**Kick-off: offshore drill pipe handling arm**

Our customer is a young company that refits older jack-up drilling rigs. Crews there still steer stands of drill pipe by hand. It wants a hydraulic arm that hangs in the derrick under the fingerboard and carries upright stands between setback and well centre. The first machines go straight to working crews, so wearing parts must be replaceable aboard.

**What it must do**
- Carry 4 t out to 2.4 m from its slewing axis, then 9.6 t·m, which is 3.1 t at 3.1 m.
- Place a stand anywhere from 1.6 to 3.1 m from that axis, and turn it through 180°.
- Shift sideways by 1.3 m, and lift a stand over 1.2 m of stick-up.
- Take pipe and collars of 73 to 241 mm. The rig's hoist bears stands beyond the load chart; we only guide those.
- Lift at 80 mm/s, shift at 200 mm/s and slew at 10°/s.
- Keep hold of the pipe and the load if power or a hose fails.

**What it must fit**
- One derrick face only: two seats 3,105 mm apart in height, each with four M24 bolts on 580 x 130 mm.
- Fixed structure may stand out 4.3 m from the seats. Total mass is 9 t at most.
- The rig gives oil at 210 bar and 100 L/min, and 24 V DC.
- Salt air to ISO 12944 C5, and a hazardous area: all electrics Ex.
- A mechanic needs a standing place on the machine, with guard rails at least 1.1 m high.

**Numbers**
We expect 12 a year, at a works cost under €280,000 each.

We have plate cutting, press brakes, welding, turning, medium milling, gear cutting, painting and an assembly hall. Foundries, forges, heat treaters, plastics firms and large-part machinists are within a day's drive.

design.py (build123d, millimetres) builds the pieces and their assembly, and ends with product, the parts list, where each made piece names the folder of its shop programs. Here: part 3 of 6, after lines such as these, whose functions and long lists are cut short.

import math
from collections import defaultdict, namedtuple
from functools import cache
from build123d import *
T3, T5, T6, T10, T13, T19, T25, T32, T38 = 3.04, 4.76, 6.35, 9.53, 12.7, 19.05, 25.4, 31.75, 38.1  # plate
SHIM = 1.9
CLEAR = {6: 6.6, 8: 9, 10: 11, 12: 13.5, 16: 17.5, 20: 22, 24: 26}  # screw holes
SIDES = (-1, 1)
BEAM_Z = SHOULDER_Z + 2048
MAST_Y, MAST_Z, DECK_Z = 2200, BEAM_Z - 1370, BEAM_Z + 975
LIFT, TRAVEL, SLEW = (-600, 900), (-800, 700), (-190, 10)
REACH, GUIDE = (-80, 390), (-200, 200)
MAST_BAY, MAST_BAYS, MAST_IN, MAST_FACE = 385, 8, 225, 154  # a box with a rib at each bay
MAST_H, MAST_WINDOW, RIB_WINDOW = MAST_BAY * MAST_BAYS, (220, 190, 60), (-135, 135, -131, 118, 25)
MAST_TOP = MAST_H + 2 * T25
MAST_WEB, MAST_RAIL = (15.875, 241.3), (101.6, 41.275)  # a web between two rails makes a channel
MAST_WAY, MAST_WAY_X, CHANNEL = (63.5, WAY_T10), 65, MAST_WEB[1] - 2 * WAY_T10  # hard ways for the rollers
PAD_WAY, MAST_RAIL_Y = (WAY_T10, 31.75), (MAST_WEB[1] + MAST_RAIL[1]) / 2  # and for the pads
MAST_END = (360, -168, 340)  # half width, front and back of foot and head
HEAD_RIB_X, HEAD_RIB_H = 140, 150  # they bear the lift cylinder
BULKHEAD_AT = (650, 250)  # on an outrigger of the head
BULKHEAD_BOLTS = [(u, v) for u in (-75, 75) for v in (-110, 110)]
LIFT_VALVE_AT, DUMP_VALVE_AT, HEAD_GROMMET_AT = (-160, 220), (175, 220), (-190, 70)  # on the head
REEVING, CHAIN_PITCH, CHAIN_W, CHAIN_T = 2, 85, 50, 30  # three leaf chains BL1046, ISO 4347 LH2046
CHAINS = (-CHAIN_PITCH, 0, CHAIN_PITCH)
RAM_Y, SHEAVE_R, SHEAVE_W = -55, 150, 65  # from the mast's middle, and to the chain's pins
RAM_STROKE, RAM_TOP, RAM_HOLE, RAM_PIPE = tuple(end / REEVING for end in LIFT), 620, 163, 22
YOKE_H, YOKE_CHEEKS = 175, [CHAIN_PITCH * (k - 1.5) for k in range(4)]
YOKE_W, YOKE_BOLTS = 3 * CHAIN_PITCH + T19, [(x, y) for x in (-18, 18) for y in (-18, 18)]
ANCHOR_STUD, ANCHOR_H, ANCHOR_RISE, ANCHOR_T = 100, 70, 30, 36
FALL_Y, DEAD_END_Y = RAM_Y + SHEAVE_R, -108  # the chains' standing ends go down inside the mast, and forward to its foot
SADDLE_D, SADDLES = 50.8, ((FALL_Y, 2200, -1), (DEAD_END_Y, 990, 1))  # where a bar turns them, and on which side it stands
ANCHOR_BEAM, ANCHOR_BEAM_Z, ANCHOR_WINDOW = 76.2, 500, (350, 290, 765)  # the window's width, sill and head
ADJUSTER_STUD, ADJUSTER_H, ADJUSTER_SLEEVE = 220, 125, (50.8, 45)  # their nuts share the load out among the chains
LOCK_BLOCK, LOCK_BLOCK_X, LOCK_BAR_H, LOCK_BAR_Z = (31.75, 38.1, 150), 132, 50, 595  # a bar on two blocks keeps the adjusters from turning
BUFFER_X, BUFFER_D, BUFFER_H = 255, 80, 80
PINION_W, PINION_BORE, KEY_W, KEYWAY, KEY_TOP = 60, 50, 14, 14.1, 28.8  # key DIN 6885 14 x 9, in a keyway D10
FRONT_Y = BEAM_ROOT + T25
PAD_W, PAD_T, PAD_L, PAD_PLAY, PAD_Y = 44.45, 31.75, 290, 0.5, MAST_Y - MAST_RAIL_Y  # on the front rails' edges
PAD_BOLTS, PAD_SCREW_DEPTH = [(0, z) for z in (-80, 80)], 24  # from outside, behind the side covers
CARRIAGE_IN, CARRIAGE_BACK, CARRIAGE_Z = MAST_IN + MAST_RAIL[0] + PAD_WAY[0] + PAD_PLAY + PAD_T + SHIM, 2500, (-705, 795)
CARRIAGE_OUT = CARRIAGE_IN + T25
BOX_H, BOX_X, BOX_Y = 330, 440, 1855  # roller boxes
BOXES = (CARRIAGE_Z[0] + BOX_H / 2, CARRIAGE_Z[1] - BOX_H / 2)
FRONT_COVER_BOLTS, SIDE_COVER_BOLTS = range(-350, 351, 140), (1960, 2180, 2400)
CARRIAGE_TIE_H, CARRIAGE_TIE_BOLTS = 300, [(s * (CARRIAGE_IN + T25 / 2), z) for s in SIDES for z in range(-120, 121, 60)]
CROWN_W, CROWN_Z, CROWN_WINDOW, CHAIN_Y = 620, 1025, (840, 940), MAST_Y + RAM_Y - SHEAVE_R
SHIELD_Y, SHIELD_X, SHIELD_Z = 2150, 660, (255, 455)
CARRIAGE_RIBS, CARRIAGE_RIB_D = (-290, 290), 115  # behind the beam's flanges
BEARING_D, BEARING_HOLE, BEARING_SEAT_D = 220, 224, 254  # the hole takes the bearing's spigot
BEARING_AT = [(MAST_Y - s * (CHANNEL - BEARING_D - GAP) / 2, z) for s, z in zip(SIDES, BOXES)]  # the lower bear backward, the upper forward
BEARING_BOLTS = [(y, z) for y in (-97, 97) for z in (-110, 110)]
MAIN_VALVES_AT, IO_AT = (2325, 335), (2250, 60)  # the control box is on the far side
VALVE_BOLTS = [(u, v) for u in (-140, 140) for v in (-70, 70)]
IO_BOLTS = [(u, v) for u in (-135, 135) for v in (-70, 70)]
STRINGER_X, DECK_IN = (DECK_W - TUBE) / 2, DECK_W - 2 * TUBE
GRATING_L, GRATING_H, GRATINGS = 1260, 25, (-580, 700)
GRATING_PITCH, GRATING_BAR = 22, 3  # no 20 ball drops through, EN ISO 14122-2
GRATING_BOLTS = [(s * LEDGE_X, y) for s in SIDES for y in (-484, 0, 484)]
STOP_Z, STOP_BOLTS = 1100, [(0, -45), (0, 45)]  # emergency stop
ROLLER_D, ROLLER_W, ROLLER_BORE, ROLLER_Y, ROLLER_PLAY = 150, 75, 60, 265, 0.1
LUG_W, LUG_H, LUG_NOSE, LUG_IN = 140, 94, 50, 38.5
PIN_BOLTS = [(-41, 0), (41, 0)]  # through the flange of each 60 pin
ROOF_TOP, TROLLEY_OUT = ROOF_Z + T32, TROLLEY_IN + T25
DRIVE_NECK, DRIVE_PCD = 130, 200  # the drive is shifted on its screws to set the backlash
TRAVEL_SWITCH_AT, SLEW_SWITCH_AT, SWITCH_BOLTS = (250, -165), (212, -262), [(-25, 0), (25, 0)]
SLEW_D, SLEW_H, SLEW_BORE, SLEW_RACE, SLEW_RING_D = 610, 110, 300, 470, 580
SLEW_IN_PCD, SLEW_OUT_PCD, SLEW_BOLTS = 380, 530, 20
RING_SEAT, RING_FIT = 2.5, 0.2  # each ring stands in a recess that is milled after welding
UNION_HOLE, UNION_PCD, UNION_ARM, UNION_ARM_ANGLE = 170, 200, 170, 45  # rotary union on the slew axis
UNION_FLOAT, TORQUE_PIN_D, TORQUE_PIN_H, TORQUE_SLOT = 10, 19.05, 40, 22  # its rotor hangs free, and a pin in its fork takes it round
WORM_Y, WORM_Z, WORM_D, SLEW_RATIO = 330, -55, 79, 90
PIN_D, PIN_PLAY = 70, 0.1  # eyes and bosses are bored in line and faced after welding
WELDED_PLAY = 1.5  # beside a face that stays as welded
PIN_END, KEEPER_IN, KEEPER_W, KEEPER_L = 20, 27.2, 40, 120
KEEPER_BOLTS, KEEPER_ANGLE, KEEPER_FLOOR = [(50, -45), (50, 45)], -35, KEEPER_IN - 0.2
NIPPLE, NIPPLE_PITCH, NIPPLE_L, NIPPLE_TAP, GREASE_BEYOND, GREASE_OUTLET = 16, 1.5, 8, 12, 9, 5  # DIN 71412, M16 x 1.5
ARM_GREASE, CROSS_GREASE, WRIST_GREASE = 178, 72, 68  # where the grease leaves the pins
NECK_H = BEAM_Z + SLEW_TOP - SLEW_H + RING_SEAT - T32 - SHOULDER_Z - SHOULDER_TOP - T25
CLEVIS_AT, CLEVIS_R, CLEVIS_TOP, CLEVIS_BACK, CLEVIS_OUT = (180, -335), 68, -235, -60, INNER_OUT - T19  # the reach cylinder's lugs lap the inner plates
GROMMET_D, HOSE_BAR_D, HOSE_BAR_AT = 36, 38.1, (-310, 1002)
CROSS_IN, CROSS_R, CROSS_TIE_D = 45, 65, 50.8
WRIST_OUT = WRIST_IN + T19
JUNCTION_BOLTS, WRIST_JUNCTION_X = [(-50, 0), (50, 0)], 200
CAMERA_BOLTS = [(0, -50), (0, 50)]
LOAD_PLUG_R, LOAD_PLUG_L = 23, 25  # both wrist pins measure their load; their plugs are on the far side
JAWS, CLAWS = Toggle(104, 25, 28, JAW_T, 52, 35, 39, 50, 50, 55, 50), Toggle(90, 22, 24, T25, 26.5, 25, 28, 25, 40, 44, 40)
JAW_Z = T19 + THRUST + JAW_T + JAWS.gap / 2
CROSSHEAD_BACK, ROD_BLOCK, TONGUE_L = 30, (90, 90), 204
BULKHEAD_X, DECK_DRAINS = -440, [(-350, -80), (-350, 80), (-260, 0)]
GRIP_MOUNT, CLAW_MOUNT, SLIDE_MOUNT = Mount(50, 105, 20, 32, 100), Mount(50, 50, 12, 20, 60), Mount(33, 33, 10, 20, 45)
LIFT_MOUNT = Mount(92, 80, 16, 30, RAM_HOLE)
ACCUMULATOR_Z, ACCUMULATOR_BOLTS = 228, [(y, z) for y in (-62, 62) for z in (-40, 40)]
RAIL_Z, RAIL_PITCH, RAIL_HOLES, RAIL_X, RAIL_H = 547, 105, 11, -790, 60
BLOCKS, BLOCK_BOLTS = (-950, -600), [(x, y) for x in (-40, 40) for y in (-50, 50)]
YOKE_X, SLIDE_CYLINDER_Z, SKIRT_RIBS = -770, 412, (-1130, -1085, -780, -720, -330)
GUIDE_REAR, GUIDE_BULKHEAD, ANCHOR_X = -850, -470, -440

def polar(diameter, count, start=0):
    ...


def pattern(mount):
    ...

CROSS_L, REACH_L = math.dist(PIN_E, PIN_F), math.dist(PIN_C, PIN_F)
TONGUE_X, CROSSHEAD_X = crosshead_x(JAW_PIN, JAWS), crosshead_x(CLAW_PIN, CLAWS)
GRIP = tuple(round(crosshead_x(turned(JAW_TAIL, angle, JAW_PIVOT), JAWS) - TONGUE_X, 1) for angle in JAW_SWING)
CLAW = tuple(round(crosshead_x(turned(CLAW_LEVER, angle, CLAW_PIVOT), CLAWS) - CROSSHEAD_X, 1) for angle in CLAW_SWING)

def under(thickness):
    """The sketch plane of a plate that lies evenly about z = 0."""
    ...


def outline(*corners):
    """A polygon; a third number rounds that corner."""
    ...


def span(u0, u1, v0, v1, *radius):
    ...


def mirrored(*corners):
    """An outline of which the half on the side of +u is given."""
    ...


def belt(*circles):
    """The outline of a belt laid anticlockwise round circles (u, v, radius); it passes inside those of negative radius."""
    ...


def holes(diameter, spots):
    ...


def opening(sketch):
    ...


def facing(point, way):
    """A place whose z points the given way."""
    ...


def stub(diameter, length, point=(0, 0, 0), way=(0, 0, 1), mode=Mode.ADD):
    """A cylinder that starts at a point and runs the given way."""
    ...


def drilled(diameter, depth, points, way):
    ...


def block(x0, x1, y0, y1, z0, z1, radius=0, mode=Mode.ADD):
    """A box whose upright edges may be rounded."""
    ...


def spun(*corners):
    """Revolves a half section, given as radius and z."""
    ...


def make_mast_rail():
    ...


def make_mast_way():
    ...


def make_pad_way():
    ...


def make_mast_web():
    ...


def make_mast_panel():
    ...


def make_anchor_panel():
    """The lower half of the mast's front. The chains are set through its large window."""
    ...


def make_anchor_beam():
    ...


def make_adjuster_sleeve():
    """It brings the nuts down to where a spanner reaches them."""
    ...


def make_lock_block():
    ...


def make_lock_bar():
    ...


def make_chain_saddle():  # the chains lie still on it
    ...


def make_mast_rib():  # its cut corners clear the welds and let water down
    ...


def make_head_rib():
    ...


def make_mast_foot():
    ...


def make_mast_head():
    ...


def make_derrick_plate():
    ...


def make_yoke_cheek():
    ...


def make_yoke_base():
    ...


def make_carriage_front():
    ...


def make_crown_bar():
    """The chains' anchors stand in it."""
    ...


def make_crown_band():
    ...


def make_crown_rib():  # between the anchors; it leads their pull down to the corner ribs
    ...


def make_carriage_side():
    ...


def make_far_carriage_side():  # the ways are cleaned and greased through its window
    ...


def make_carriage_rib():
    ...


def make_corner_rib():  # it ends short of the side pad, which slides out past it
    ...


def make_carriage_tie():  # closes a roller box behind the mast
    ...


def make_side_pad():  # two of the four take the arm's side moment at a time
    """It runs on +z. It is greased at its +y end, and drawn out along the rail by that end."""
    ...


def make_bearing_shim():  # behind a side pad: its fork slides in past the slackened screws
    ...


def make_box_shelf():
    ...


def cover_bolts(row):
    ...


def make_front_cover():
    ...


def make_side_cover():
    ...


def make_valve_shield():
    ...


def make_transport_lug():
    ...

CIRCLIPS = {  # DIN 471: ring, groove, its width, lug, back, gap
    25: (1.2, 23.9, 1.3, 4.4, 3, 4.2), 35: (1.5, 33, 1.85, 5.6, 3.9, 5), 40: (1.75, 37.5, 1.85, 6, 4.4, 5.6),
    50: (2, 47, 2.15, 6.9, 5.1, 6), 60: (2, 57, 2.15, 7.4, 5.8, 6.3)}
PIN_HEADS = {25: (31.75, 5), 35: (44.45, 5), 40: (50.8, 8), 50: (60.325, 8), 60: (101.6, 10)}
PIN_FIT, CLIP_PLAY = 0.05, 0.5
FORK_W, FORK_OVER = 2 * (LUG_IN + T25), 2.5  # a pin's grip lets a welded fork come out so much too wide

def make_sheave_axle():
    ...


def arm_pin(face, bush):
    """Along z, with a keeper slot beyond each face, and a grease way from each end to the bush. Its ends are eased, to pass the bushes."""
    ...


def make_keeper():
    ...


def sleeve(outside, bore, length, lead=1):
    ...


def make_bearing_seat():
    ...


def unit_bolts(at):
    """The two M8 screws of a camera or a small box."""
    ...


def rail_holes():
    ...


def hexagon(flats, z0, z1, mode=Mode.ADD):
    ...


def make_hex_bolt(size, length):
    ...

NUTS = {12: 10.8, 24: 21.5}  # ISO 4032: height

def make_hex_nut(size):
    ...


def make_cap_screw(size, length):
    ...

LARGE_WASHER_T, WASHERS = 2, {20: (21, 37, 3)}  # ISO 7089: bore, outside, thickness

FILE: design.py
def make_washer(size):
    bore, outside, thick = WASHERS[size]
    with BuildPart() as washer:
        spun((bore / 2, 0), (outside / 2, 0), (outside / 2, thick), (bore / 2, thick))
    return washer.part


def make_large_washer():
    with BuildPart() as washer:
        spun((4.2, 0), (12, 0), (12, LARGE_WASHER_T), (4.2, LARGE_WASHER_T))
    return washer.part


def make_circlip(size):
    thick, groove, _, lug_h, back, gap = CIRCLIPS[size]
    inner = groove / 2
    with BuildPart() as ring:
        with BuildSketch():
            with Locations((0, 0.2 * back)):
                Circle(inner + 0.8 * back)
            add(span(-gap / 2 - 5, gap / 2 + 5, -inner - lug_h, -inner / 2, 1.5))
            Circle(inner, mode=Mode.SUBTRACT)
            opening(span(-gap / 2, gap / 2, -size, 0))
            holes(2, [(s * (gap + 5) / 2, 3 - inner - lug_h) for s in SIDES])
        extrude(amount=thick)
    return ring.part


def make_grease_nipple():
    with BuildPart() as nipple:
        spun((0, -NIPPLE_L), (NIPPLE / 2, -NIPPLE_L), (NIPPLE / 2, 0), (3, 0), (3, 4), (2.5, 5.5), (2.5, 7), (3.25, 8), (3.25, 9), (1.6, 11.5), (0, 11.5))
        hexagon(17, 0, 4)
    return nipple.part


def make_jaw_bush():
    return sleeve(JAWS.pivot_bush, JAWS.pivot, JAWS.pivot_bush_l, 0.4)


def make_jaw_link_bush():
    return sleeve(JAWS.link_bush, JAWS.pin, JAWS.link_bush_l, 0.3)


def make_claw_bush():
    return sleeve(CLAWS.pivot_bush, CLAWS.pivot, CLAWS.pivot_bush_l, 0.4)


def make_claw_link_bush():
    return sleeve(CLAWS.link_bush, CLAWS.pin, CLAWS.link_bush_l, 0.3)


KEY_H, KEY_L, KEY_DEEP = 9, 50, 5.5


def make_parallel_key():
    with BuildPart() as key:
        with BuildSketch(Plane.YZ):
            SlotOverall(KEY_L, KEY_W, rotation=90)
        extrude(amount=KEY_H)
    return key.part


BUFFER_STUD = 37


def make_buffer():
    with BuildPart() as pad:
        spun((0, -BUFFER_STUD), (6, -BUFFER_STUD), (6, 0), (BUFFER_D / 2, 0), (BUFFER_D / 2, BUFFER_H, 12), (0, BUFFER_H))
    return pad.part


CLAMP_H, CLAMP_HOSES, HOSE = 27, 29, 16  # DIN 3015 twin, group 2


def make_hose_clamp():
    with BuildPart() as clamp:
        block(-15, 15, -26.5, 26.5, 0, CLAMP_H, 3)
        drilled(HOSE + 1, 30, [(-15, s * CLAMP_HOSES / 2, CLAMP_H / 2) for s in SIDES], (1, 0, 0))
        drilled(CLEAR[8], CLAMP_H, [(0, 0, 0)], (0, 0, 1))
    return clamp.part


def make_grommet():
    with BuildPart() as grommet:
        spun((14, -4), (22, -4), (22, 0), (GROMMET_D / 2, 0), (GROMMET_D / 2, T25 - 1), (14, T25 - 1))
    return grommet.part


def make_grating():
    """Bearing bars lie across the walkway; pads at its edges take the screws."""
    half, rows = DECK_IN / 2 - 3, GRATING_L // GRATING_PITCH // 2
    pitch, pads = (2 * half - 5) / 7, [y // GRATING_PITCH + k for x, y in GRATING_BOLTS for k in (-1, 0, 1)]
    cells = [(pitch * i, GRATING_PITCH * k) for i in range(-3, 4) for k in range(-rows, rows + 1) if abs(i) < 3 or k not in pads]
    mesh = Face(Wire.make_rect(2 * half, GRATING_L), [Pos(cell) * Wire.make_rect(pitch - 5, GRATING_PITCH - GRATING_BAR) for cell in cells])
    with BuildPart() as panel:
        extrude(mesh, amount=GRATING_H, dir=(0, 0, 1))
        with Locations(*[(*spot, GRATING_H) for spot in GRATING_BOLTS]):
            CounterBoreHole(CLEAR[8] / 2, 12, 10)
    return panel.part

def chain_end(height, stud):
    """Its stud runs down from z = 0."""
    with BuildPart() as anchor:
        extrude(Plane.YZ * mirrored((ANCHOR_T / 2, 0), (ANCHOR_T / 2, height, 15)), amount=CHAIN_W / 2 + 1, both=True)
        stub(24, stud, way=(0, 0, -1))
    return anchor.part


def make_chain_anchor():
    return chain_end(ANCHOR_H, ANCHOR_STUD)


def make_chain_adjuster():
    return chain_end(ADJUSTER_H, ADJUSTER_STUD)


# ================================================================ bought: bearings and guides


def make_roller_hub():
    w = ROLLER_W / 2
    with BuildPart() as hub:
        spun((ROLLER_BORE / 2, -w), (55, -w), (55, 6 - w), (45, 6 - w), (45, w - 6), (55, w - 6), (55, w), (ROLLER_BORE / 2, w))
    return hub.part


def make_roller_ring():
    w, r = ROLLER_W / 2 - 1.5, ROLLER_D / 2
    with BuildPart() as ring:
        spun((55.5, -w), (r - 2, -w), (r, 2 - w), (r, w - 2), (r - 2, w), (55.5, w), (55.5, w - 4.6), (45.03, w - 4.6), (45.03, 4.6 - w), (55.5, 4.6 - w))
    return ring.part


STUD_FLANGE, STUD_L = 22, CARRIAGE_OUT - MAST_IN - 26
BEARING_RING = (STUD_L - 72, STUD_L)  # from the flange


def make_bearing_stud():
    """Its flange bears on z = 0, and its spigot takes the load off the screws, which are tightened as it bears on its seat."""
    (near, far), spigot = BEARING_RING, (BEARING_HOLE - 0.4) / 2
    with BuildPart() as stud:
        block(-118, 118, -134, 134, -STUD_FLANGE, 0, 15)
        drilled(CLEAR[20], STUD_FLANGE, [(*spot, 0) for spot in BEARING_BOLTS], (0, 0, -1))
        spun((0, 0), (spigot, 0), (spigot, 13), (spigot - 1, 14), (85, 14), (85, near), (70, near), (70, far - 10), (80, far - 10), (80, far), (0, far))
    return stud.part


def make_bearing_ring():
    (near, far), r = BEARING_RING, BEARING_D / 2
    with BuildPart() as ring:
        spun((70.03, near + 0.1), (r - 3, near + 0.1), (r, near + 3), (r, far - 3), (r - 3, far), (80.5, far), (80.5, far - 10.1), (70.03, far - 10.1))
    return ring.part


def make_sheave_hub():
    w = SHEAVE_W / 2
    with BuildPart() as hub:
        spun((ROLLER_BORE / 2, -w), (50, -w), (50, 6 - w), (45, 6 - w), (45, w - 6), (50, w - 6), (50, w), (ROLLER_BORE / 2, w))
    return hub.part


def make_sheave_ring():
    w, tread, lane = SHEAVE_W / 2 - 1.5, SHEAVE_R - CHAIN_T / 2, CHAIN_W / 2 + 2
    half = [(45.03, w - 4.6), (50.5, w - 4.6), (50.5, w), (70, w), (78, 8), (tread - 20, 8), (tread - 12, w), (tread + 12, w), (tread + 12, lane + 1), (tread, lane)]
    with BuildPart() as ring:
        spun(*half, *((r, -z) for r, z in half[::-1]))
    return ring.part


RAIL_W, RAIL_TOP, RAIL_SEAT, BLOCK_THREAD = 45, 38, 21, 22


def rail_section(play=0):
    w, waist = RAIL_W / 2 + play, RAIL_W / 2 - 6 + play
    return Plane.YZ * mirrored((w, -play), (w, 17), (waist, 22), (waist, 26), (w, 30), (w, RAIL_TOP + play))


def make_guide_rail():
    with BuildPart() as rail:
        extrude(rail_section(), amount=RAIL_HOLES * RAIL_PITCH / 2, both=True)
        with Locations(*[(x, 0, RAIL_TOP) for x in rail_holes()]):
            CounterBoreHole(7, 10, RAIL_TOP - RAIL_SEAT)
    return rail.part


def make_guide_block():
    with BuildPart() as carriage:
        block(-70, 70, -42, 42, 10, RAIL_H - 3)
        block(-52, 52, -60, 60, RAIL_H - 26, RAIL_H)
        extrude(rail_section(0.03), amount=70, both=True, mode=Mode.SUBTRACT)
        drilled(12, BLOCK_THREAD, [(*spot, RAIL_H) for spot in BLOCK_BOLTS], (0, 0, -1))
    return carriage.part


# ================================================================ bought: cylinders, with their rods along +z

Ram = namedtuple("Ram", "bore rod outside range floor")  # floor: where the room of the piston begins
LIFT_RAM, REACH_RAM = Ram(140, 90, 160, RAM_STROKE, -640), Ram(125, 80, 165, REACH, 725)
GRIP_RAM, SLIDE_RAM, CLAW_RAM = Ram(140, 80, 160, GRIP, -165), Ram(50, 30, 60, GUIDE, -490), Ram(80, 40, 95, CLAW, -130)
PISTON, ROD_THREAD, CAP_L, TRANSDUCER_L, COUPLER_L = 60, 24, 30, 50, 70
GRIP_ROD, CLAW_ROD = TONGUE_X - CROSSHEAD_BACK - T25 - BULKHEAD_X, CROSSHEAD_X - CROSSHEAD_BACK - T25 - GUIDE_BULKHEAD
SLIDE_ROD = ANCHOR_X - COUPLER_L - YOKE_X
LIFT_GLAND, BLOCK_H, BLOCK_SINK, PAD_THREAD = 270, 80, 12, 20
Pad = namedtuple("Pad", "out at half_l half_w bolts")  # the face on a barrel that a valve block is screwed to
LIFT_PAD = Pad(115, 180, 75, 45, [(u, v) for u in (-55, 55) for v in (-28, 28)])
REACH_PAD = Pad(-100, 655, 180, 38, [(u, v) for u in (-140, 140) for v in (-25, 25)])
REACH_CAP, REACH_BAND, REACH_GLAND, REACH_LEADS, REACH_VALVE_W = (95, 245), 665, 1385, (385, 485), 100  # along the barrel, from its eye
GUARD_BOLTS, GUARD_THREAD = [(REACH_PAD.out - 18, REACH_PAD.at + along) for along in (112, 165)], 16  # into the valve's side
GRIP_PAD = Pad(90, -110, 65, 45, [(u, v) for u in (-48, 48) for v in (-28, 28)])


def bored(ram, end):
    stub(ram.bore, ram.range[1] - ram.range[0] + PISTON, (0, 0, ram.floor), mode=Mode.SUBTRACT)
    stub(ram.rod + 0.1, end - ram.floor, (0, 0, ram.floor), mode=Mode.SUBTRACT)


def piston_rod(ram, end):
    start = ram.floor - ram.range[0]
    stub(ram.bore - 0.1, PISTON, (0, 0, start))
    stub(ram.rod, end - start, (0, 0, start))


def rod_eye(outside, bore, width, z):
    stub(outside, width, (0, -width / 2, z), (0, 1, 0))
    stub(bore, width, (0, -width / 2, z), (0, 1, 0), Mode.SUBTRACT)


def valve_pad(pad):
    side = math.copysign(1, pad.out)
    block(0, pad.out, -pad.half_w, pad.half_w, pad.at - pad.half_l, pad.at + pad.half_l)
    drilled(10, PAD_THREAD, [(pad.out, v, pad.at + u) for u, v in pad.bolts], (-side, 0, 0))


def port_block(pad, half_w):
    block(-pad.half_l, pad.half_l, -half_w, half_w, 0, BLOCK_H, 8)
    with Locations(*[(*spot, BLOCK_H) for spot in pad.bolts]):
        CounterBoreHole(CLEAR[10] / 2, 9, BLOCK_SINK)


def make_lift_barrel():
    """It hangs by a flange that bears on z = 0. The pad covers the upper port, and a welded steel pipe runs from it to the lower."""
    ram, mount = LIFT_RAM, LIFT_MOUNT
    high, wide, port = mount.high + 1.1 * mount.screw, mount.wide + 1.1 * mount.screw, ram.floor - CAP_L / 2
    with BuildPart() as barrel:
        block(-high, high, -wide, wide, 0, mount.thick, 8)
        drilled(CLEAR[mount.screw], mount.thick, [(*spot, 0) for spot in pattern(mount)], (0, 0, 1))
        stub(ram.outside, LIFT_GLAND - ram.floor + CAP_L, (0, 0, ram.floor - CAP_L))
        stub(40, TRANSDUCER_L, (0, 0, barrel_end(ram)))
        stub(RAM_PIPE, LIFT_PAD.at - port, (ram.outside / 2 + 8, 0, port))
        valve_pad(LIFT_PAD)
        bored(ram, LIFT_GLAND)
    return barrel.part


def make_holding_valve():  # on the lift's barrel, so that no hose bears the load
    with BuildPart() as valve:
        port_block(LIFT_PAD, LIFT_PAD.half_w)
        for y in (-22, 22):
            stub(32, 70, (-LIFT_PAD.half_l, y, 45), (-1, 0, 0))  # cartridges
            stub(28, 30, (LIFT_PAD.half_l, y, 50), (1, 0, 0))  # ports
        stub(22, 50, (0, 0, BLOCK_H))  # pressure sensor
    return valve.part


def make_lift_rod():
    with BuildPart() as rod:
        piston_rod(LIFT_RAM, RAM_TOP)
        drilled(12, ROD_THREAD + 4, [(*spot, RAM_TOP) for spot in YOKE_BOLTS], (0, 0, -1))
    return rod.part


def make_reach_barrel():
    """+x is its front. Its short eye stands on the square cap."""
    top, foot = REACH_CAP
    with BuildPart() as barrel:
        extrude(Plane.XZ * belt((0, 0, 62), (80, top, 0), (-80, top, 0)), amount=30, both=True)
        rod_eye(110, ROLLER_BORE, 2 * (CLEVIS_OUT - T32 - WELDED_PLAY), 0)
        block(-85, 85, -85, 85, top, foot, 8)
        stub(REACH_RAM.outside, REACH_GLAND - foot, (0, 0, foot))
        for z, length in ((REACH_BAND, 20), (REACH_GLAND - 80, 80)):
            stub(REACH_RAM.outside + 10, length, (0, 0, z))
        for z in REACH_LEADS:  # of the stroke transducer
            stub(22, 100, (0, 0, z), (1, 0, 0))
        valve_pad(REACH_PAD)
        bored(REACH_RAM, REACH_GLAND)
    return barrel.part


def make_barrel_guard():
    """A curved plate beside the barrel's lower end: it shields the valve's cartridges."""
    with BuildPart() as guard:
        with BuildSketch(under(T6)):
            add(outline((-102, 750, 6), (-134, 750, 6), (-134, 920, 60), (-250, 1090, 280), (-195, 1330, 40), (-80, 1330, 15), (-80, 880, 10), (-102, 845, 10)))
            holes(CLEAR[8], GUARD_BOLTS)
        extrude(amount=T6)
    return guard.part


def guard_seats():
    """Where the guard's screws enter the valve, in the valve's own frame."""
    return [(z - REACH_PAD.at, REACH_VALVE_W / 2, REACH_PAD.out - x) for x, z in GUARD_BOLTS]


def make_reach_valve():
    """The block on the back of the reach cylinder: its counterbalance valves hold the arm, and its reliefs limit the push."""
    with BuildPart() as valve:
        port_block(REACH_PAD, REACH_VALVE_W / 2)
        drilled(8, GUARD_THREAD, guard_seats(), (0, -1, 0))
        for y in (-25, 25):
            stub(32, 80, (REACH_PAD.half_l, y, 45), (1, 0, 0))  # cartridges
            stub(28, 30, (-REACH_PAD.half_l, y, 50), (-1, 0, 0))  # ports
            stub(28, 25, (3 * y, 0, BLOCK_H))  # reliefs
    return valve.part


def make_reach_rod():
    with BuildPart() as rod:
        piston_rod(REACH_RAM, REACH_L - 45)
        rod_eye(130, PIN_D, 2 * CROSS_IN - 2, REACH_L)
    return rod.part


def barrel_end(ram):
    return ram.floor - CAP_L - TRANSDUCER_L


def side_ports(ram):
    return ram.floor - 10, -75


def flanged_barrel(ram, mount, pad=None):
    high, wide = mount.high + 1.1 * mount.screw, mount.wide + 1.1 * mount.screw
    with BuildPart() as barrel:
        block(-high, high, -wide, wide, -mount.thick, 0, 8)
        drilled(CLEAR[mount.screw], mount.thick, [(*spot, 0) for spot in pattern(mount)], (0, 0, -1))
        stub(mount.spigot, 15)
        stub(ram.outside, CAP_L - ram.floor, way=(0, 0, -1))
        stub(40, TRANSDUCER_L, (0, 0, barrel_end(ram)))
        if pad:
            valve_pad(pad)
        else:
            for z in side_ports(ram):
                stub(22, ram.outside / 2 + 12, (0, 0, z), (1, 0, 0))
        bored(ram, 15)
    return barrel.part


def threaded_rod(ram, shoulder, thread):
    with BuildPart() as rod:
        piston_rod(ram, shoulder)
        stub(thread, ROD_THREAD, (0, 0, shoulder))
    return rod.part


def make_grip_barrel():
    return flanged_barrel(GRIP_RAM, GRIP_MOUNT, GRIP_PAD)


def make_grip_valve():
    """It covers both ports. The accumulator feeds the piston only through a check valve, so that no line's failure lets the pipe go."""
    back = -GRIP_PAD.half_l
    with BuildPart() as valve:
        port_block(GRIP_PAD, GRIP_PAD.half_w)
        for x in (-17, 17):
            stub(26, 12, (x, 0, BLOCK_H))  # ports
            stub(28, 45, (x, GRIP_PAD.half_w, 40), (0, 1, 0))  # cartridges
        stub(22, 20, (back, 0, ACCUMULATOR_Z - JAW_Z - GRIP_PAD.out), (-1, 0, 0))  # the accumulator's port
        stub(22, 40, (back, -26, 60), (-1, 0, 0))  # pressure sensor
        stub(22, 30, (back, 26, 60), (-1, 0, 0))  # bleed screw
    return valve.part


def make_grip_rod():
    return threaded_rod(GRIP_RAM, GRIP_ROD, 24)


def make_slide_barrel():
    return flanged_barrel(SLIDE_RAM, SLIDE_MOUNT)


def make_slide_rod():
    return threaded_rod(SLIDE_RAM, SLIDE_ROD, 20)


def make_rod_coupler():  # floats 2 sideways and 5 degrees
    with BuildPart() as coupler:
        spun((10, 0), (16, 0), (16, 22), (22, 22), (22, COUPLER_L - 12), (15, COUPLER_L - 12), (15, COUPLER_L), (10, COUPLER_L), (10, COUPLER_L + ROD_THREAD),
             (0, COUPLER_L + ROD_THREAD), (0, ROD_THREAD + 4), (10, ROD_THREAD + 4))
    return coupler.part


def make_claw_barrel():
    return flanged_barrel(CLAW_RAM, CLAW_MOUNT)


def make_claw_rod():
    return threaded_rod(CLAW_RAM, CLAW_ROD, 24)


def make_accumulator():
    with BuildPart() as vessel:
        block(-78, 78, -54, 54, 0, 15, 10)
        drilled(CLEAR[12], 15, [(*spot, 0) for spot in ACCUMULATOR_BOLTS], (0, 0, 1))
        spun((0, -45), (16, -45), (16, 15), (40, 15), (40, 60), (52, 60, 6), (52, 400, 30), (15, 400), (15, 430), (0, 430))
    return vessel.part


# ================================================================ bought: drives

DRIVE_FLANGE, DRIVE_NOSE, SHAFT_THREAD = 22, TROLLEY_OUT - 45, 36
SHAFT_END = TROLLEY_OUT + PINION_W / 2 - 1


def make_travel_drive():
    """Long-necked gearbox, brake, orbital motor and encoder; its flange bears on z = 0."""
    neck = DRIVE_NECK / 2
    with BuildPart() as case:
        spun((32.55, DRIVE_NOSE), (neck - 15, DRIVE_NOSE), (neck - 10, 60), (neck, 40), (neck, 0), (120, 0), (120, -DRIVE_FLANGE), (82, -DRIVE_FLANGE), (82, -170),
             (72, -170), (72, -260), (46, -260), (46, -380), (29, -380), (29, -430), (0, -430), (0, 100), (32.55, 100))
        block(-40, 40, 30, 62, -350, -275, 5)
        drilled(CLEAR[16], DRIVE_FLANGE, [(*spot, 0) for spot in polar(DRIVE_PCD, 6, 30)], (0, 0, -1))
    return case.part


def make_travel_shaft():
    shoulder, seat = TROLLEY_OUT - PINION_W / 2, (PINION_BORE - 0.04) / 2
    with BuildPart() as shaft:
        spun((0, 100.1), (32.5, 100.1), (32.5, shoulder), (seat, shoulder), (seat, SHAFT_END), (8, SHAFT_END),
             (8, SHAFT_END - SHAFT_THREAD), (0, SHAFT_END - SHAFT_THREAD))
        with Locations((PINION_BORE / 2 - KEY_DEEP, 0, TROLLEY_OUT)):
            add(make_parallel_key(), mode=Mode.SUBTRACT)
    return shaft.part


SLEW_SEAT, SLEW_THREAD, WORM_L = 68, 45, 200


def make_slew_housing():
    """Inner ring, skirt and worm case, with the encoder toward -x and the motor and its valve block toward +x; the ring rises above z = 0 into its seat."""
    race, ring = SLEW_RACE / 2, SLEW_RING_D / 2
    with BuildPart() as housing:
        stub(SLEW_D, 80 - WELDED_PLAY, (0, 0, -WELDED_PLAY), (0, 0, -1))
        stub(100, 450, (-225, WORM_Y, WORM_Z), (1, 0, 0))
        stub(60, 80, (-225, WORM_Y, WORM_Z), (-1, 0, 0))
        block(225, 345, WORM_Y - 55, WORM_Y + 55, -SLEW_H + 5, -5, 8)
        stub(2 * ring + 3, SLEW_H, (0, 0, -12), (0, 0, -1), Mode.SUBTRACT)
        spun((SLEW_BORE / 2, RING_SEAT), (race, RING_SEAT), (race, -40), (race + 12, -52), (race, -64), (race, 10 - SLEW_H), (SLEW_BORE / 2, 10 - SLEW_H))
        stub(SLEW_BORE, SLEW_H, way=(0, 0, -1), mode=Mode.SUBTRACT)
        stub(WORM_D + 0.1, WORM_L + 0.2, (-WORM_L / 2 - 0.1, WORM_Y, WORM_Z), (1, 0, 0), Mode.SUBTRACT)
        drilled(CLEAR[20], SLEW_H, [(*spot, RING_SEAT) for spot in polar(SLEW_IN_PCD, SLEW_BOLTS)], (0, 0, -1))
        drilled(33, SLEW_H, [(*spot, -SLEW_SEAT) for spot in polar(SLEW_IN_PCD, SLEW_BOLTS)], (0, 0, -1))
    return housing.part


def make_slew_ring():
    race, ring = SLEW_RACE / 2 + 0.05, SLEW_RING_D / 2
    with BuildPart() as wheel:
        spun((race, -13), (ring, -13), (ring, -SLEW_H), (race, -SLEW_H), (race, -64), (race + 12, -52), (race, -40))
        drilled(20, SLEW_THREAD, [(*spot, -SLEW_H) for spot in polar(SLEW_OUT_PCD, SLEW_BOLTS, 180 / SLEW_BOLTS)], (0, 0, 1))
    return wheel.part


def make_slew_worm():
    with BuildPart() as worm:
        stub(WORM_D - 20, WORM_L, (-WORM_L / 2, WORM_Y, WORM_Z), (1, 0, 0))
        for k in range(-3, 4):  # its thread
            stub(WORM_D, 8, (20 * k - 4, WORM_Y, WORM_Z), (1, 0, 0))
    return worm.part


UNION_FLANGE, UNION_SPINDLE, UNION_HEAD, UNION_ARM_T, SLIP_RING_H = 16, 80, (55, 58), 16, 55
UNION_L = SLEW_H + T32 + NECK_H - UNION_FLOAT  # from its flange down to the rotor's underside


def make_union_stator():  # its flange bears on z = 0; oil and cable come to its head
    u, v = UNION_HEAD
    with BuildPart() as stator:
        spun((0, 20 - UNION_L), (UNION_SPINDLE / 2, 20 - UNION_L), (UNION_SPINDLE / 2, -UNION_FLANGE), (115, -UNION_FLANGE), (115, 0), (UNION_HOLE / 2 - 1, 0),
             (UNION_HOLE / 2 - 1, 4), (50, 4), (50, 45), (0, 45))
        block(-u, u, -v, v, 45, 120, 8)
        drilled(CLEAR[12], UNION_FLANGE, [(*spot, 0) for spot in polar(UNION_PCD, 4)], (0, 0, -1))
    return stator.part


def make_union_rotor():  # its torque fork lies along +x; the ports and the slip ring are underneath
    bore = UNION_SPINDLE / 2 + 0.05
    with BuildPart() as rotor:
        spun((0, -UNION_L - SLIP_RING_H), (35, -UNION_L - SLIP_RING_H), (35, -UNION_L), (70, -UNION_L), (70, -45), (bore, -45), (bore, 19.9 - UNION_L), (0, 19.9 - UNION_L))
        block(55, UNION_ARM + 20, -25, 25, -UNION_L, UNION_ARM_T - UNION_L, 8)
        block(UNION_ARM - 20, UNION_ARM + 40, -TORQUE_SLOT / 2, TORQUE_SLOT / 2, -UNION_L, UNION_ARM_T - UNION_L, 10, Mode.SUBTRACT)
    return rotor.part


# ================================================================ bought: valves, boxes and sensors; each stands on z = 0

FOOT_T, VALVE_H, VALVE_PITCH = 12, 85, 56


def footed(half_u, half_v, bolts, screw):
    block(-half_u, half_u, -half_v, half_v, 0, FOOT_T, 8)
    drilled(CLEAR[screw], FOOT_T, [(*spot, 0) for spot in bolts], (0, 0, 1))


def valve_bank(sections):
    half = sections * VALVE_PITCH / 2 + 15
    with BuildPart() as bank:
        footed(160, 90, VALVE_BOLTS, 12)
        block(-half, half, -55, 55, FOOT_T, VALVE_H - 15, 4)
        for x in (VALVE_PITCH * (k - (sections - 1) / 2) for k in range(sections)):
            block(x - 26, x + 26, -60, 60, FOOT_T, VALVE_H, 4)
            stub(42, 230, (x, -115, 48), (0, 1, 0))  # coils
            for y in (-25, 25):
                stub(26, 12, (x, y, VALVE_H))  # work ports
    return bank.part


def make_main_valves():
    return valve_bank(4)


def make_guide_valves():
    return valve_bank(2)


def make_lift_valve():
    return valve_bank(1)


def make_dump_valve():
    return valve_bank(2)


def make_control_box():
    with BuildPart() as box:
        footed(150, 85, IO_BOLTS, 8)
        block(-120, 120, -80, 80, FOOT_T, 75, 12)
        block(-123, 123, -83, 83, 75, 90, 14)
        for x in range(-90, 91, 45):  # glands
            stub(22, 200, (x, -100, 45), (0, 1, 0))
    return box.part


BULKHEAD_COUPLINGS, BULKHEAD_PLUG = [(u, v) for u in (-24, 24) for v in (0, 62)], (24, -62)


def make_bulkhead():
    with BuildPart() as panel:
        footed(92, 128, BULKHEAD_BOLTS, 12)
        for spot in (*BULKHEAD_COUPLINGS, BULKHEAD_PLUG):
            stub(38, 130, (*spot, -60))
    return panel.part


def make_junction_box():
    with BuildPart() as box:
        footed(62, 14, JUNCTION_BOLTS, 8)
        block(-36, 36, -55, 55, 0, 60, 8)
    return box.part


UNIT_THREAD = 14


def make_neck_box():
    with BuildPart() as box:
        block(-22, 22, -42, 42, 0, 85, 6)
        block(22, 25, -20, 20, 40, 75)
        drilled(8, UNIT_THREAD, [(*spot, 0) for spot in unit_bolts((0, 0))], (0, 0, 1))
    return box.part


def lens_tube(diameter, length, point, way):
    stub(diameter, length, point, way)
    stub(diameter - 18, 4, Vector(point) + Vector(way) * (length - 4), way, Mode.SUBTRACT)


def make_neck_camera():
    with BuildPart() as camera:
        block(-20, 20, -42, 42, 0, 22, 4)
        lens_tube(76, 150, (-25, 0, 52), (1, 0, 0))
        drilled(8, UNIT_THREAD, [(*spot, 0) for spot in unit_bolts((0, 0))], (0, 0, 1))
    return camera.part


def make_wrist_camera():
    with BuildPart() as camera:
        block(-32, 32, -62, 62, 0, 18, 12)
        lens_tube(54, 100, (0, 0, 90), (0, 0, -1))
        drilled(8, UNIT_THREAD, [(*spot, 0) for spot in CAMERA_BOLTS], (0, 0, 1))
    return camera.part


def make_slew_switch():
    """A dog of the neck flange passes 10 from its end, and so checks the encoder."""
    with BuildPart() as switch:
        footed(35, 12, SWITCH_BOLTS, 8)
        block(-32, 32, 12, 55, 0, SLEW_H - RING_SEAT - 10, 5)
    return switch.part


def make_travel_switch():
    """Its head looks up at a buffer's bracket, which comes within 10 of it 50 before the buffer is met."""
    with BuildPart() as switch:
        footed(35, 12, SWITCH_BOLTS, 8)
        block(-20, 20, 12, 55, 0, BUFFER_H + 12, 4)
    return switch.part


def make_load_pin():
    """A wrist pin with strain gauges in it, and a plug on its -z end. The keepers clock it."""
    with BuildPart() as pin:
        add(arm_pin(WRIST_OUT, WRIST_GREASE))
        stub(14, LOAD_PLUG_L, (-LOAD_PLUG_R, 0, -WRIST_OUT - PIN_END), (0, 0, -1))
    return pin.part


def make_pipe_sensor():
    """Its collar bears on z = 0, and its thread goes through the wall."""
    with BuildPart() as sensor:
        hexagon(40, 0, 7.5)
        stub(30, 140, (0, 0, -110))
    return sensor.part


def make_pipe_sensor_nut():
    with BuildPart() as nut:
        hexagon(40, 0, 7.5)
        stub(30, 7.5, mode=Mode.SUBTRACT)
    return nut.part


def make_stop_box():
    with BuildPart() as box:
        footed(20, 56, STOP_BOLTS, 6)
        block(-34, 34, -34, 34, 0, 53, 5)
    return box.part


def make_stop_button():
    with BuildPart() as button:
        spun((0, 53), (14, 53), (14, 73), (20, 73), (20, 92, 10), (0, 92))
    return button.part


# ================================================================ putting it together

UP, DOWN, FRONT, BACK, RIGHT, LEFT = (0, 0, 1), (0, 0, -1), (0, -1, 0), (0, 1, 0), (1, 0, 0), (-1, 0, 0)
FLIP, HANDS = Rot(180, 0, 0), {-1: "near", 1: "far"}
PLACES, BODIES, JOINS, JOINTS, COUPLES, GROUPS = defaultdict(list), defaultdict(list), [], [], [], []
Copy = namedtuple("Copy", "name make corners")


def level(z, x=0, y=0):
    return Pos(x, y, z)


def front(y, x=0, z=0):
    """For a piece drawn in x and z; its own z points to -y."""
    return Pos(x, y, z) * Rot(90, 0, 0)


def across(x, y=0, z=0):
    """For a piece drawn in y and z; its own z points to +x."""
    return Pos(x, y, z) * Plane.YZ.location


def laid(point, along, up=UP):
    """For a tube or bar: its own z runs along, and its own x points up."""
    return Plane(point, x_dir=up, z_dir=along).location


def spin(angle):
    return Rot(0, 0, angle)


def hand(side):
    """Turns a flat piece over, for the near side."""
    return Rot(90 - 90 * side, 0, 0)


def over(place, spots, z):
    """Screws whose heads bear at a height above or below a place."""
    return [place * Pos(u, v, z) * (FLIP if z < 0 else Pos()) for u, v in spots]


def listed(vector):
    return [round(v, 3) + 0.0 for v in vector]


def title(make, *size):
    name = make.__name__[5:].replace("_", " ").capitalize()
    return name + {0: "", 1: " {}", 2: " M{}x{}"}[len(size)].format(*size)


@cache
def shape(make, *size):
    return make(*size)


@cache
def box_corners(make, *size):
    box = shape(make, *size).bounding_box()
    return [(x, y, z) for x in (box.min.X, box.max.X) for y in (box.min.Y, box.max.Y) for z in (box.min.Z, box.max.Z)]


def copies(make, *size):
    return [place * shape(make, *size) for place in PLACES[title(make, *size)]]


def moved(place, point):
    return tuple((place * Pos(point)).position)


def pointing(place, way):
    return tuple(Vector(moved(place, way)) - place.position)


def touching(a, b):
    return all(min(p) < max(q) + 1 and min(q) < max(p) + 1 for p, q in zip(zip(*a.corners), zip(*b.corners)))


class Group:
    """What is put together aside. Places and ways are given in the group's own frame."""

    def __init__(self, name, body, frame=Pos()):
        self.name, self.body, self.frame, self.steps, self.held = name, body, frame, [], []

    def step(self, names, corners, way, via):
        """They come by the way, last through the moves in via, which count from their place outward."""
        along = [Vector(corner).dot(Vector(way)) for corner in corners]
        moves = [*via, Vector(way) * (max(along) - min(along) + 20)]
        self.steps.append({"put": names, "path": [listed(pointing(self.frame, move)) for move in moves]})

    def place(self, make, place, size=(), body=None):
        name = title(make, *size)
        PLACES[name].append(self.frame * place)
        self.held.append(Copy(f"{name}-{len(PLACES[name])}", make, [moved(place, corner) for corner in box_corners(make, *size)]))
        BODIES[body or self.body].append(self.held[-1].name)
        return self.held[-1]

    def put(self, make, *places, way=UP, via=(), weld=(), press=(), glue=(), size=(), body=None):
        """One step. Each copy is welded to, pressed into or stuck on the pieces of the named kinds that it touches."""
        before, new = list(self.held), [self.place(make, place, size, body) for place in places]
        for how, kinds in (("weld", weld), ("press", press), ("glue", glue)):
            JOINS.extend([a.name, b.name, how] for a in new for b in before if b.make in kinds and touching(a, b))
        self.step([copy.name for copy in new], new[0].corners, way, via)

    def unit(self, place, *parts, way=UP, via=()):
        """The parts of one bought unit, each with its body."""
        new = [self.place(make, place, body=body) for make, body in parts]
        self.step([copy.name for copy in new], [corner for copy in new for corner in copy.corners], way, via)
        return [copy.name for copy in new]

    def bolts(self, size, length, places, way=None, room=2, make=make_hex_bolt):
        """With a way, they reach their holes from the side."""
        out = pointing(places[0], UP)
        self.put(make, *places, size=(size, length), way=way or out, via=[Vector(out) * (length + room)] * bool(way))

    def fit(self, group, way=UP, via=()):
        GROUPS.append({"group": group.name, "steps": group.steps})
        inward = self.frame.inverse() * group.frame
        self.step(["@" + group.name], [moved(inward, corner) for copy in group.held for corner in copy.corners], way, via)

    def joint(self, name, kind, on, place, axis=UP, **more):
        """A joint that moves the body of the same name."""
        JOINTS.append({"name": name, "type": kind, "on": on, "moves": more.pop("moves", name), **self.axis(place, axis), **more})

    def axis(self, place, axis=UP):
        return {"at": listed((self.frame * place).position), "axis": listed(pointing(self.frame * place, axis))}

    def clipped_pin(self, make, size, grip, place, way=None):
        """The head bears on the place, and the pin runs along its z."""
        into, length = Vector(pointing(place, UP)), box_corners(make)[-1][2] + 1
        self.put(make, place, way=way or -into, via=[-into * length] * bool(way))
        self.put(make_circlip, place * Pos(0, 0, grip + CLIP_PLAY + 0.05), size=(size,), way=way or into, via=[into * (length - grip)] * bool(way))

    def screwed_pin(self, make, grip, place, way=None):
        """A 60 pin. Two screws through its flange keep it in and from turning, and its circlip is a second hold."""
        self.clipped_pin(make, ROLLER_BORE, grip, place, way)
        self.bolts(8, 25, over(place, PIN_BOLTS, -PIN_HEADS[ROLLER_BORE][1]), way)

    def valve_block(self, make, barrel, pad):
        """It is screwed onto the pad of a barrel."""
        seat = barrel * laid((pad.out, 0, pad.at), (pad.out, 0, 0))
        self.put(make, seat, way=pointing(seat, UP))
        self.bolts(10, 80, over(seat, pad.bolts, BLOCK_H - BLOCK_SINK), make=make_cap_screw)

    def kept_pin(self, make, face, spot, angle=KEEPER_ANGLE, body=None):
        """An arm pin along y, with a keeper and a grease nipple at each end."""
        place, own = front(0, *spot) * spin(angle), self.body
        self.body = body or own
        self.put(make, place, way=FRONT)
        slot = Vector(pointing(place, RIGHT))
        for s in SIDES:
            out, end = Vector(0, -s, 0), max(s * corner[2] for corner in box_corners(make))
            self.put(make_keeper, place * Pos(0, 0, s * (face + T10 / 2)), way=out, via=[slot * 9, out * (end - face + 2), slot * -60])
            self.bolts(8, 20, over(place, KEEPER_BOLTS, s * (face + T10)))
            self.put(make_grease_nipple, *over(place, [(0, 0)], s * (face + PIN_END)), way=out)
        self.body = own

    def roller(self, hub, ring, place, track, slide, way, via=()):
        """A bought roller, whose outer ring turns as it runs along its track; without a track it stands clear and idles."""
        name = f"{title(ring).lower()} {len(PLACES[title(ring)]) + 1}"
        copy = self.unit(place, (hub, None), (ring, name), way=way, via=via)[1]
        self.joint(name, "hinge", self.body, place)
        if track:
            away = [((self.frame * place).position - length.position).length for length in PLACES[title(track)]]
            COUPLES.append({"follows": name, "drive": slide, "between": [copy, f"{title(track)}-{away.index(min(away)) + 1}"], "friction": True})


FORK = LUG_IN + T25 / 2  # the cheeks of a fork, from its middle
STOPS, LOOPS = [], []


def stroke(joint, ram, parts):
    STOPS.extend({"joint": joint, "at": end, "between": parts} for end in ram.range)


def fit_anchors(carriage, seat):
    """The chains' anchors, each with a nut on the crown and one under it."""
    carriage.put(make_hex_nut, *[seat * Pos(x, 0) for x in CHAINS], size=(24,))
    carriage.put(make_chain_anchor, *[seat * Pos(x, 0, ANCHOR_RISE) for x in CHAINS])
    carriage.put(make_hex_nut, *over(seat, [(x, 0) for x in CHAINS], -T32), size=(24,), way=BACK, via=[(0, 0, -45)])


def fit_adjusters(mast):
    """They go in through the mast's foot, each with a nut on the beam, and a sleeve, nut and lock nut under it."""
    seat, spots, half = level(ANCHOR_BEAM_Z, y=DEAD_END_Y), [(x, 0) for x in CHAINS], ANCHOR_BEAM / 2
    mast.put(make_hex_nut, *over(seat, spots, half), size=(24,), way=FRONT)
    lifted = ADJUSTER_STUD - ANCHOR_RISE + NUTS[24] + 2
    mast.put(make_chain_adjuster, *over(seat, spots, half + ANCHOR_RISE), way=DOWN, via=[(0, 0, lifted), (0, -DEAD_END_Y, 0), (0, 0, -ANCHOR_BEAM_Z - lifted)])
    mast.put(make_adjuster_sleeve, *over(seat, spots, -half - ADJUSTER_SLEEVE[1] / 2), way=FRONT, via=[(0, 0, -120)])
    for k in range(2):
        mast.put(make_hex_nut, *over(seat, spots, -half - ADJUSTER_SLEEVE[1] - k * NUTS[24]), size=(24,), way=FRONT, via=[(0, 0, -75)])
    lock = front(DEAD_END_Y - (LOCK_BLOCK[1] + T13) / 2, z=LOCK_BAR_Z)
    mast.put(make_lock_bar, lock, way=FRONT)
    mast.bolts(12, 30, over(lock, [(s * LOCK_BLOCK_X, 0) for s in SIDES], T13 / 2))


def build_yoke():
    yoke = Group("yoke", "ram", Pos(0, MAST_Y + RAM_Y, MAST_Z + MAST_TOP + RAM_TOP))
    yoke.put(make_yoke_base, level(T38 / 2))
    yoke.put(make_yoke_cheek, *[across(x, z=T38 + YOKE_H) for x in YOKE_CHEEKS], weld=[make_yoke_base])
    return yoke

def build_mast():
    mast = Group("mast", "mast", Pos(0, MAST_Y, MAST_Z))
    middle, head, frame = MAST_TOP / 2, level(MAST_TOP), [make_mast_rail, make_mast_web, make_mast_panel]
    mast.put(make_mast_foot, level(T25 / 2))
    for s in SIDES:
        x, out = s * (MAST_IN + MAST_RAIL[0] / 2), (s, 0, 0)
        mast.put(make_mast_web, Pos(s * (MAST_IN + MAST_WEB[0] / 2), 0, middle), weld=[make_mast_foot])
        for t in SIDES:
            mast.put(make_mast_rail, Pos(x, t * MAST_RAIL_Y, middle), way=(0, t, 0), weld=[make_mast_web, make_mast_foot])
            mast.put(make_mast_way, Pos(s * (MAST_IN + MAST_WAY_X), t * (CHANNEL + MAST_WAY[1]) / 2, middle) * spin(90 + 90 * t), way=out, weld=[make_mast_rail])
        mast.put(make_pad_way, Pos(x + s * (MAST_RAIL[0] + PAD_WAY[0]) / 2, -MAST_RAIL_Y, middle) * spin(90 - 90 * s), way=out, weld=[make_mast_rail])
    mast.put(make_mast_rib, *[level(T25 + MAST_BAY * k) for k in range(2, MAST_BAYS)], level(ANCHOR_WINDOW[1] - 30), way=BACK, weld=frame)
    mast.put(make_anchor_beam, laid((0, DEAD_END_Y, ANCHOR_BEAM_Z), RIGHT), way=FRONT, weld=[make_mast_web])
    blocks = [level(ANCHOR_BEAM_Z + (ANCHOR_BEAM + LOCK_BLOCK[2]) / 2, s * LOCK_BLOCK_X, DEAD_END_Y) for s in SIDES]
    mast.put(make_lock_block, *blocks, way=FRONT, weld=[make_anchor_beam])
    mast.put(make_chain_saddle, *[across(0, y + side * (CHAIN_T + SADDLE_D) / 2, z) for y, z, side in SADDLES], way=BACK, weld=[make_mast_web])
    for t in SIDES:
        for up in SIDES:
            panel = make_anchor_panel if t == up == -1 else make_mast_panel
            mast.put(panel, front(t * (MAST_FACE - T6 / 2), z=middle + up * MAST_H / 4), way=(0, t, 0), weld=[make_mast_rail, make_mast_rib, make_mast_foot])
    mast.put(make_head_rib, *[across(s * HEAD_RIB_X, z=MAST_TOP - T25) for s in SIDES], weld=[make_mast_panel])
    mast.put(make_mast_head, level(MAST_TOP - T25 / 2), weld=[*frame, make_head_rib])
    mast.put(make_derrick_plate, *[front(MAST_END[2] + T25 / 2, z=z) for z in (T25 / 2, MAST_TOP - T25 / 2)], way=BACK, weld=[make_mast_foot, make_mast_head])
    mast.put(make_grommet, head * Pos(HEAD_GROMMET_AT) * FLIP, press=[make_mast_head])
    fit_adjusters(mast)
    for make, at, bolts in ((make_bulkhead, BULKHEAD_AT, BULKHEAD_BOLTS), (make_dump_valve, DUMP_VALVE_AT, VALVE_BOLTS), (make_lift_valve, LIFT_VALVE_AT, VALVE_BOLTS)):
        mast.put(make, head * Pos(at))
        mast.bolts(12, 30, over(head * Pos(at), bolts, FOOT_T))
    barrel = head * Pos(0, RAM_Y) * spin(180)
    parts = mast.unit(barrel, (make_lift_barrel, None), (make_lift_rod, "ram"))
    stroke("ram", LIFT_RAM, parts)
    mast.bolts(LIFT_MOUNT.screw, 50, over(barrel, pattern(LIFT_MOUNT), LIFT_MOUNT.thick))
    mast.valve_block(make_holding_valve, barrel, LIFT_PAD)
    mast.joint("lift", "slide", "mast", level(BEAM_Z - MAST_Z), moves="beam", range=LIFT)
    mast.joint("ram", "slide", "mast", barrel, range=RAM_STROKE)
    COUPLES.append({"follows": "ram", "drive": "lift", "ratio": 1 / REEVING, "cable": True})
    mast.body, top = "ram", head * Pos(0, RAM_Y, RAM_TOP + T38)
    mast.fit(build_yoke())
    mast.bolts(12, 60, over(top, YOKE_BOLTS, 0), make=make_cap_screw)
    for x in CHAINS:
        mast.roller(make_sheave_hub, make_sheave_ring, top * across(x, z=YOKE_H), None, "lift", UP)
        COUPLES.append({"follows": JOINTS[-1]["name"], "drive": "lift", "ratio": -math.degrees(1 / SHEAVE_R) / REEVING, "cable": True})
    mast.screwed_pin(make_sheave_axle, YOKE_W + FORK_OVER, top * across(-YOKE_W / 2, z=YOKE_H))
    return mast


def build_carriage():
    carriage = Group("lift carriage", "beam", Pos(0, 0, BEAM_Z))
    walls = [make_carriage_front, make_far_carriage_side, make_carriage_side]
    carriage.put(make_carriage_front, front(FRONT_Y + T25 / 2))
    carriage.put(make_carriage_rib, *[level(z) for z in CARRIAGE_RIBS], way=BACK, weld=walls)
    carriage.put(make_crown_rib, *[across(s * CHAIN_PITCH / 2) for s in SIDES], way=BACK, weld=walls)
    carriage.put(make_crown_bar, level(CROWN_Z + T32 / 2), weld=[make_carriage_front, make_crown_rib])
    carriage.put(make_crown_band, across(0, FRONT_Y - T25 / 2, CROWN_WINDOW[1] + T25 / 2), way=FRONT, weld=[make_carriage_front])
    for s, side in zip(SIDES, walls[1:]):
        carriage.put(side, across(s * (CARRIAGE_IN + T25 / 2)), way=BACK, weld=[make_carriage_front, make_carriage_rib])
        carriage.put(make_bearing_seat, *[across(s * (CARRIAGE_IN + T25 / 2), *spot) for spot in BEARING_AT], way=(s, 0, 0), weld=[side])
        ribs = [level(z + t * (BOX_H - T19) / 2) * Rot(0, 90 - 90 * s, 0) for z in BOXES for t in SIDES]
        carriage.put(make_corner_rib, *ribs, way=BACK, weld=[*walls, make_crown_rib])
    carriage.put(make_box_shelf, *[level(z + s * (BOX_H - T25) / 2) for z in BOXES for s in SIDES], way=FRONT, weld=walls)
    carriage.put(make_transport_lug, across(CARRIAGE_OUT + T19 / 2), way=RIGHT, weld=[make_carriage_side])
    carriage.put(make_valve_shield, front(SHIELD_Y), way=RIGHT, weld=[make_carriage_side])
    fit_anchors(carriage, level(CROWN_Z + T32, y=CHAIN_Y))
    near, far = across(CARRIAGE_OUT, *MAIN_VALVES_AT), across(-CARRIAGE_OUT, *IO_AT) * FLIP
    carriage.put(make_main_valves, near, way=RIGHT)
    carriage.bolts(12, 30, over(near, VALVE_BOLTS, FOOT_T))
    carriage.put(make_control_box, far, way=LEFT)
    carriage.bolts(8, 35, over(far, IO_BOLTS, FOOT_T))
    return carriage


def fit_side_pad(work, side, z):
    """Pad and shim slide in along the rail, from the carriage's nearer end."""
    end = math.copysign(1, z)
    seat = laid((side * CARRIAGE_IN, PAD_Y, z), (-side, 0, 0), (0, -side * end, 0))
    pad = seat * Pos(0, 0, SHIM + PAD_T / 2)
    work.put(make_side_pad, pad, way=(0, 0, end))
    work.put(make_bearing_shim, seat * Pos(0, 0, SHIM / 2), way=(0, 0, end))
    work.put(make_grease_nipple, pad * facing((0, PAD_L / 2, 0), BACK), way=(0, 0, end))
    work.bolts(16, 45, over(seat, PAD_BOLTS, -T25), make=make_cap_screw)


def close_carriage(work):
    for s in SIDES:
        for y, z in BEARING_AT:
            seat = laid((s * CARRIAGE_OUT, y, z), (-s, 0, 0), BACK)
            work.roller(make_bearing_stud, make_bearing_ring, seat, make_mast_way, "lift", (s, 0, 0))
            work.bolts(20, 45, over(seat, BEARING_BOLTS, -STUD_FLANGE))
            fit_side_pad(work, s, z)
            cover = across(s * (BOX_X + T5 / 2), z=z)
            work.put(make_side_cover, cover, way=(s, 0, 0))
            work.bolts(12, 20, over(cover, cover_bolts(SIDE_COVER_BOLTS), s * T5 / 2))
    for z in BOXES:
        cover, tie = front(BOX_Y - T5 / 2, z=z), front(CARRIAGE_BACK + T10 / 2, z=z)
        work.put(make_front_cover, cover, way=FRONT)
        work.bolts(12, 20, over(cover, cover_bolts(FRONT_COVER_BOLTS), T5 / 2))
        work.put(make_carriage_tie, tie, way=BACK)
        work.bolts(12, 30, over(tie, CARRIAGE_TIE_BOLTS, -T10 / 2))
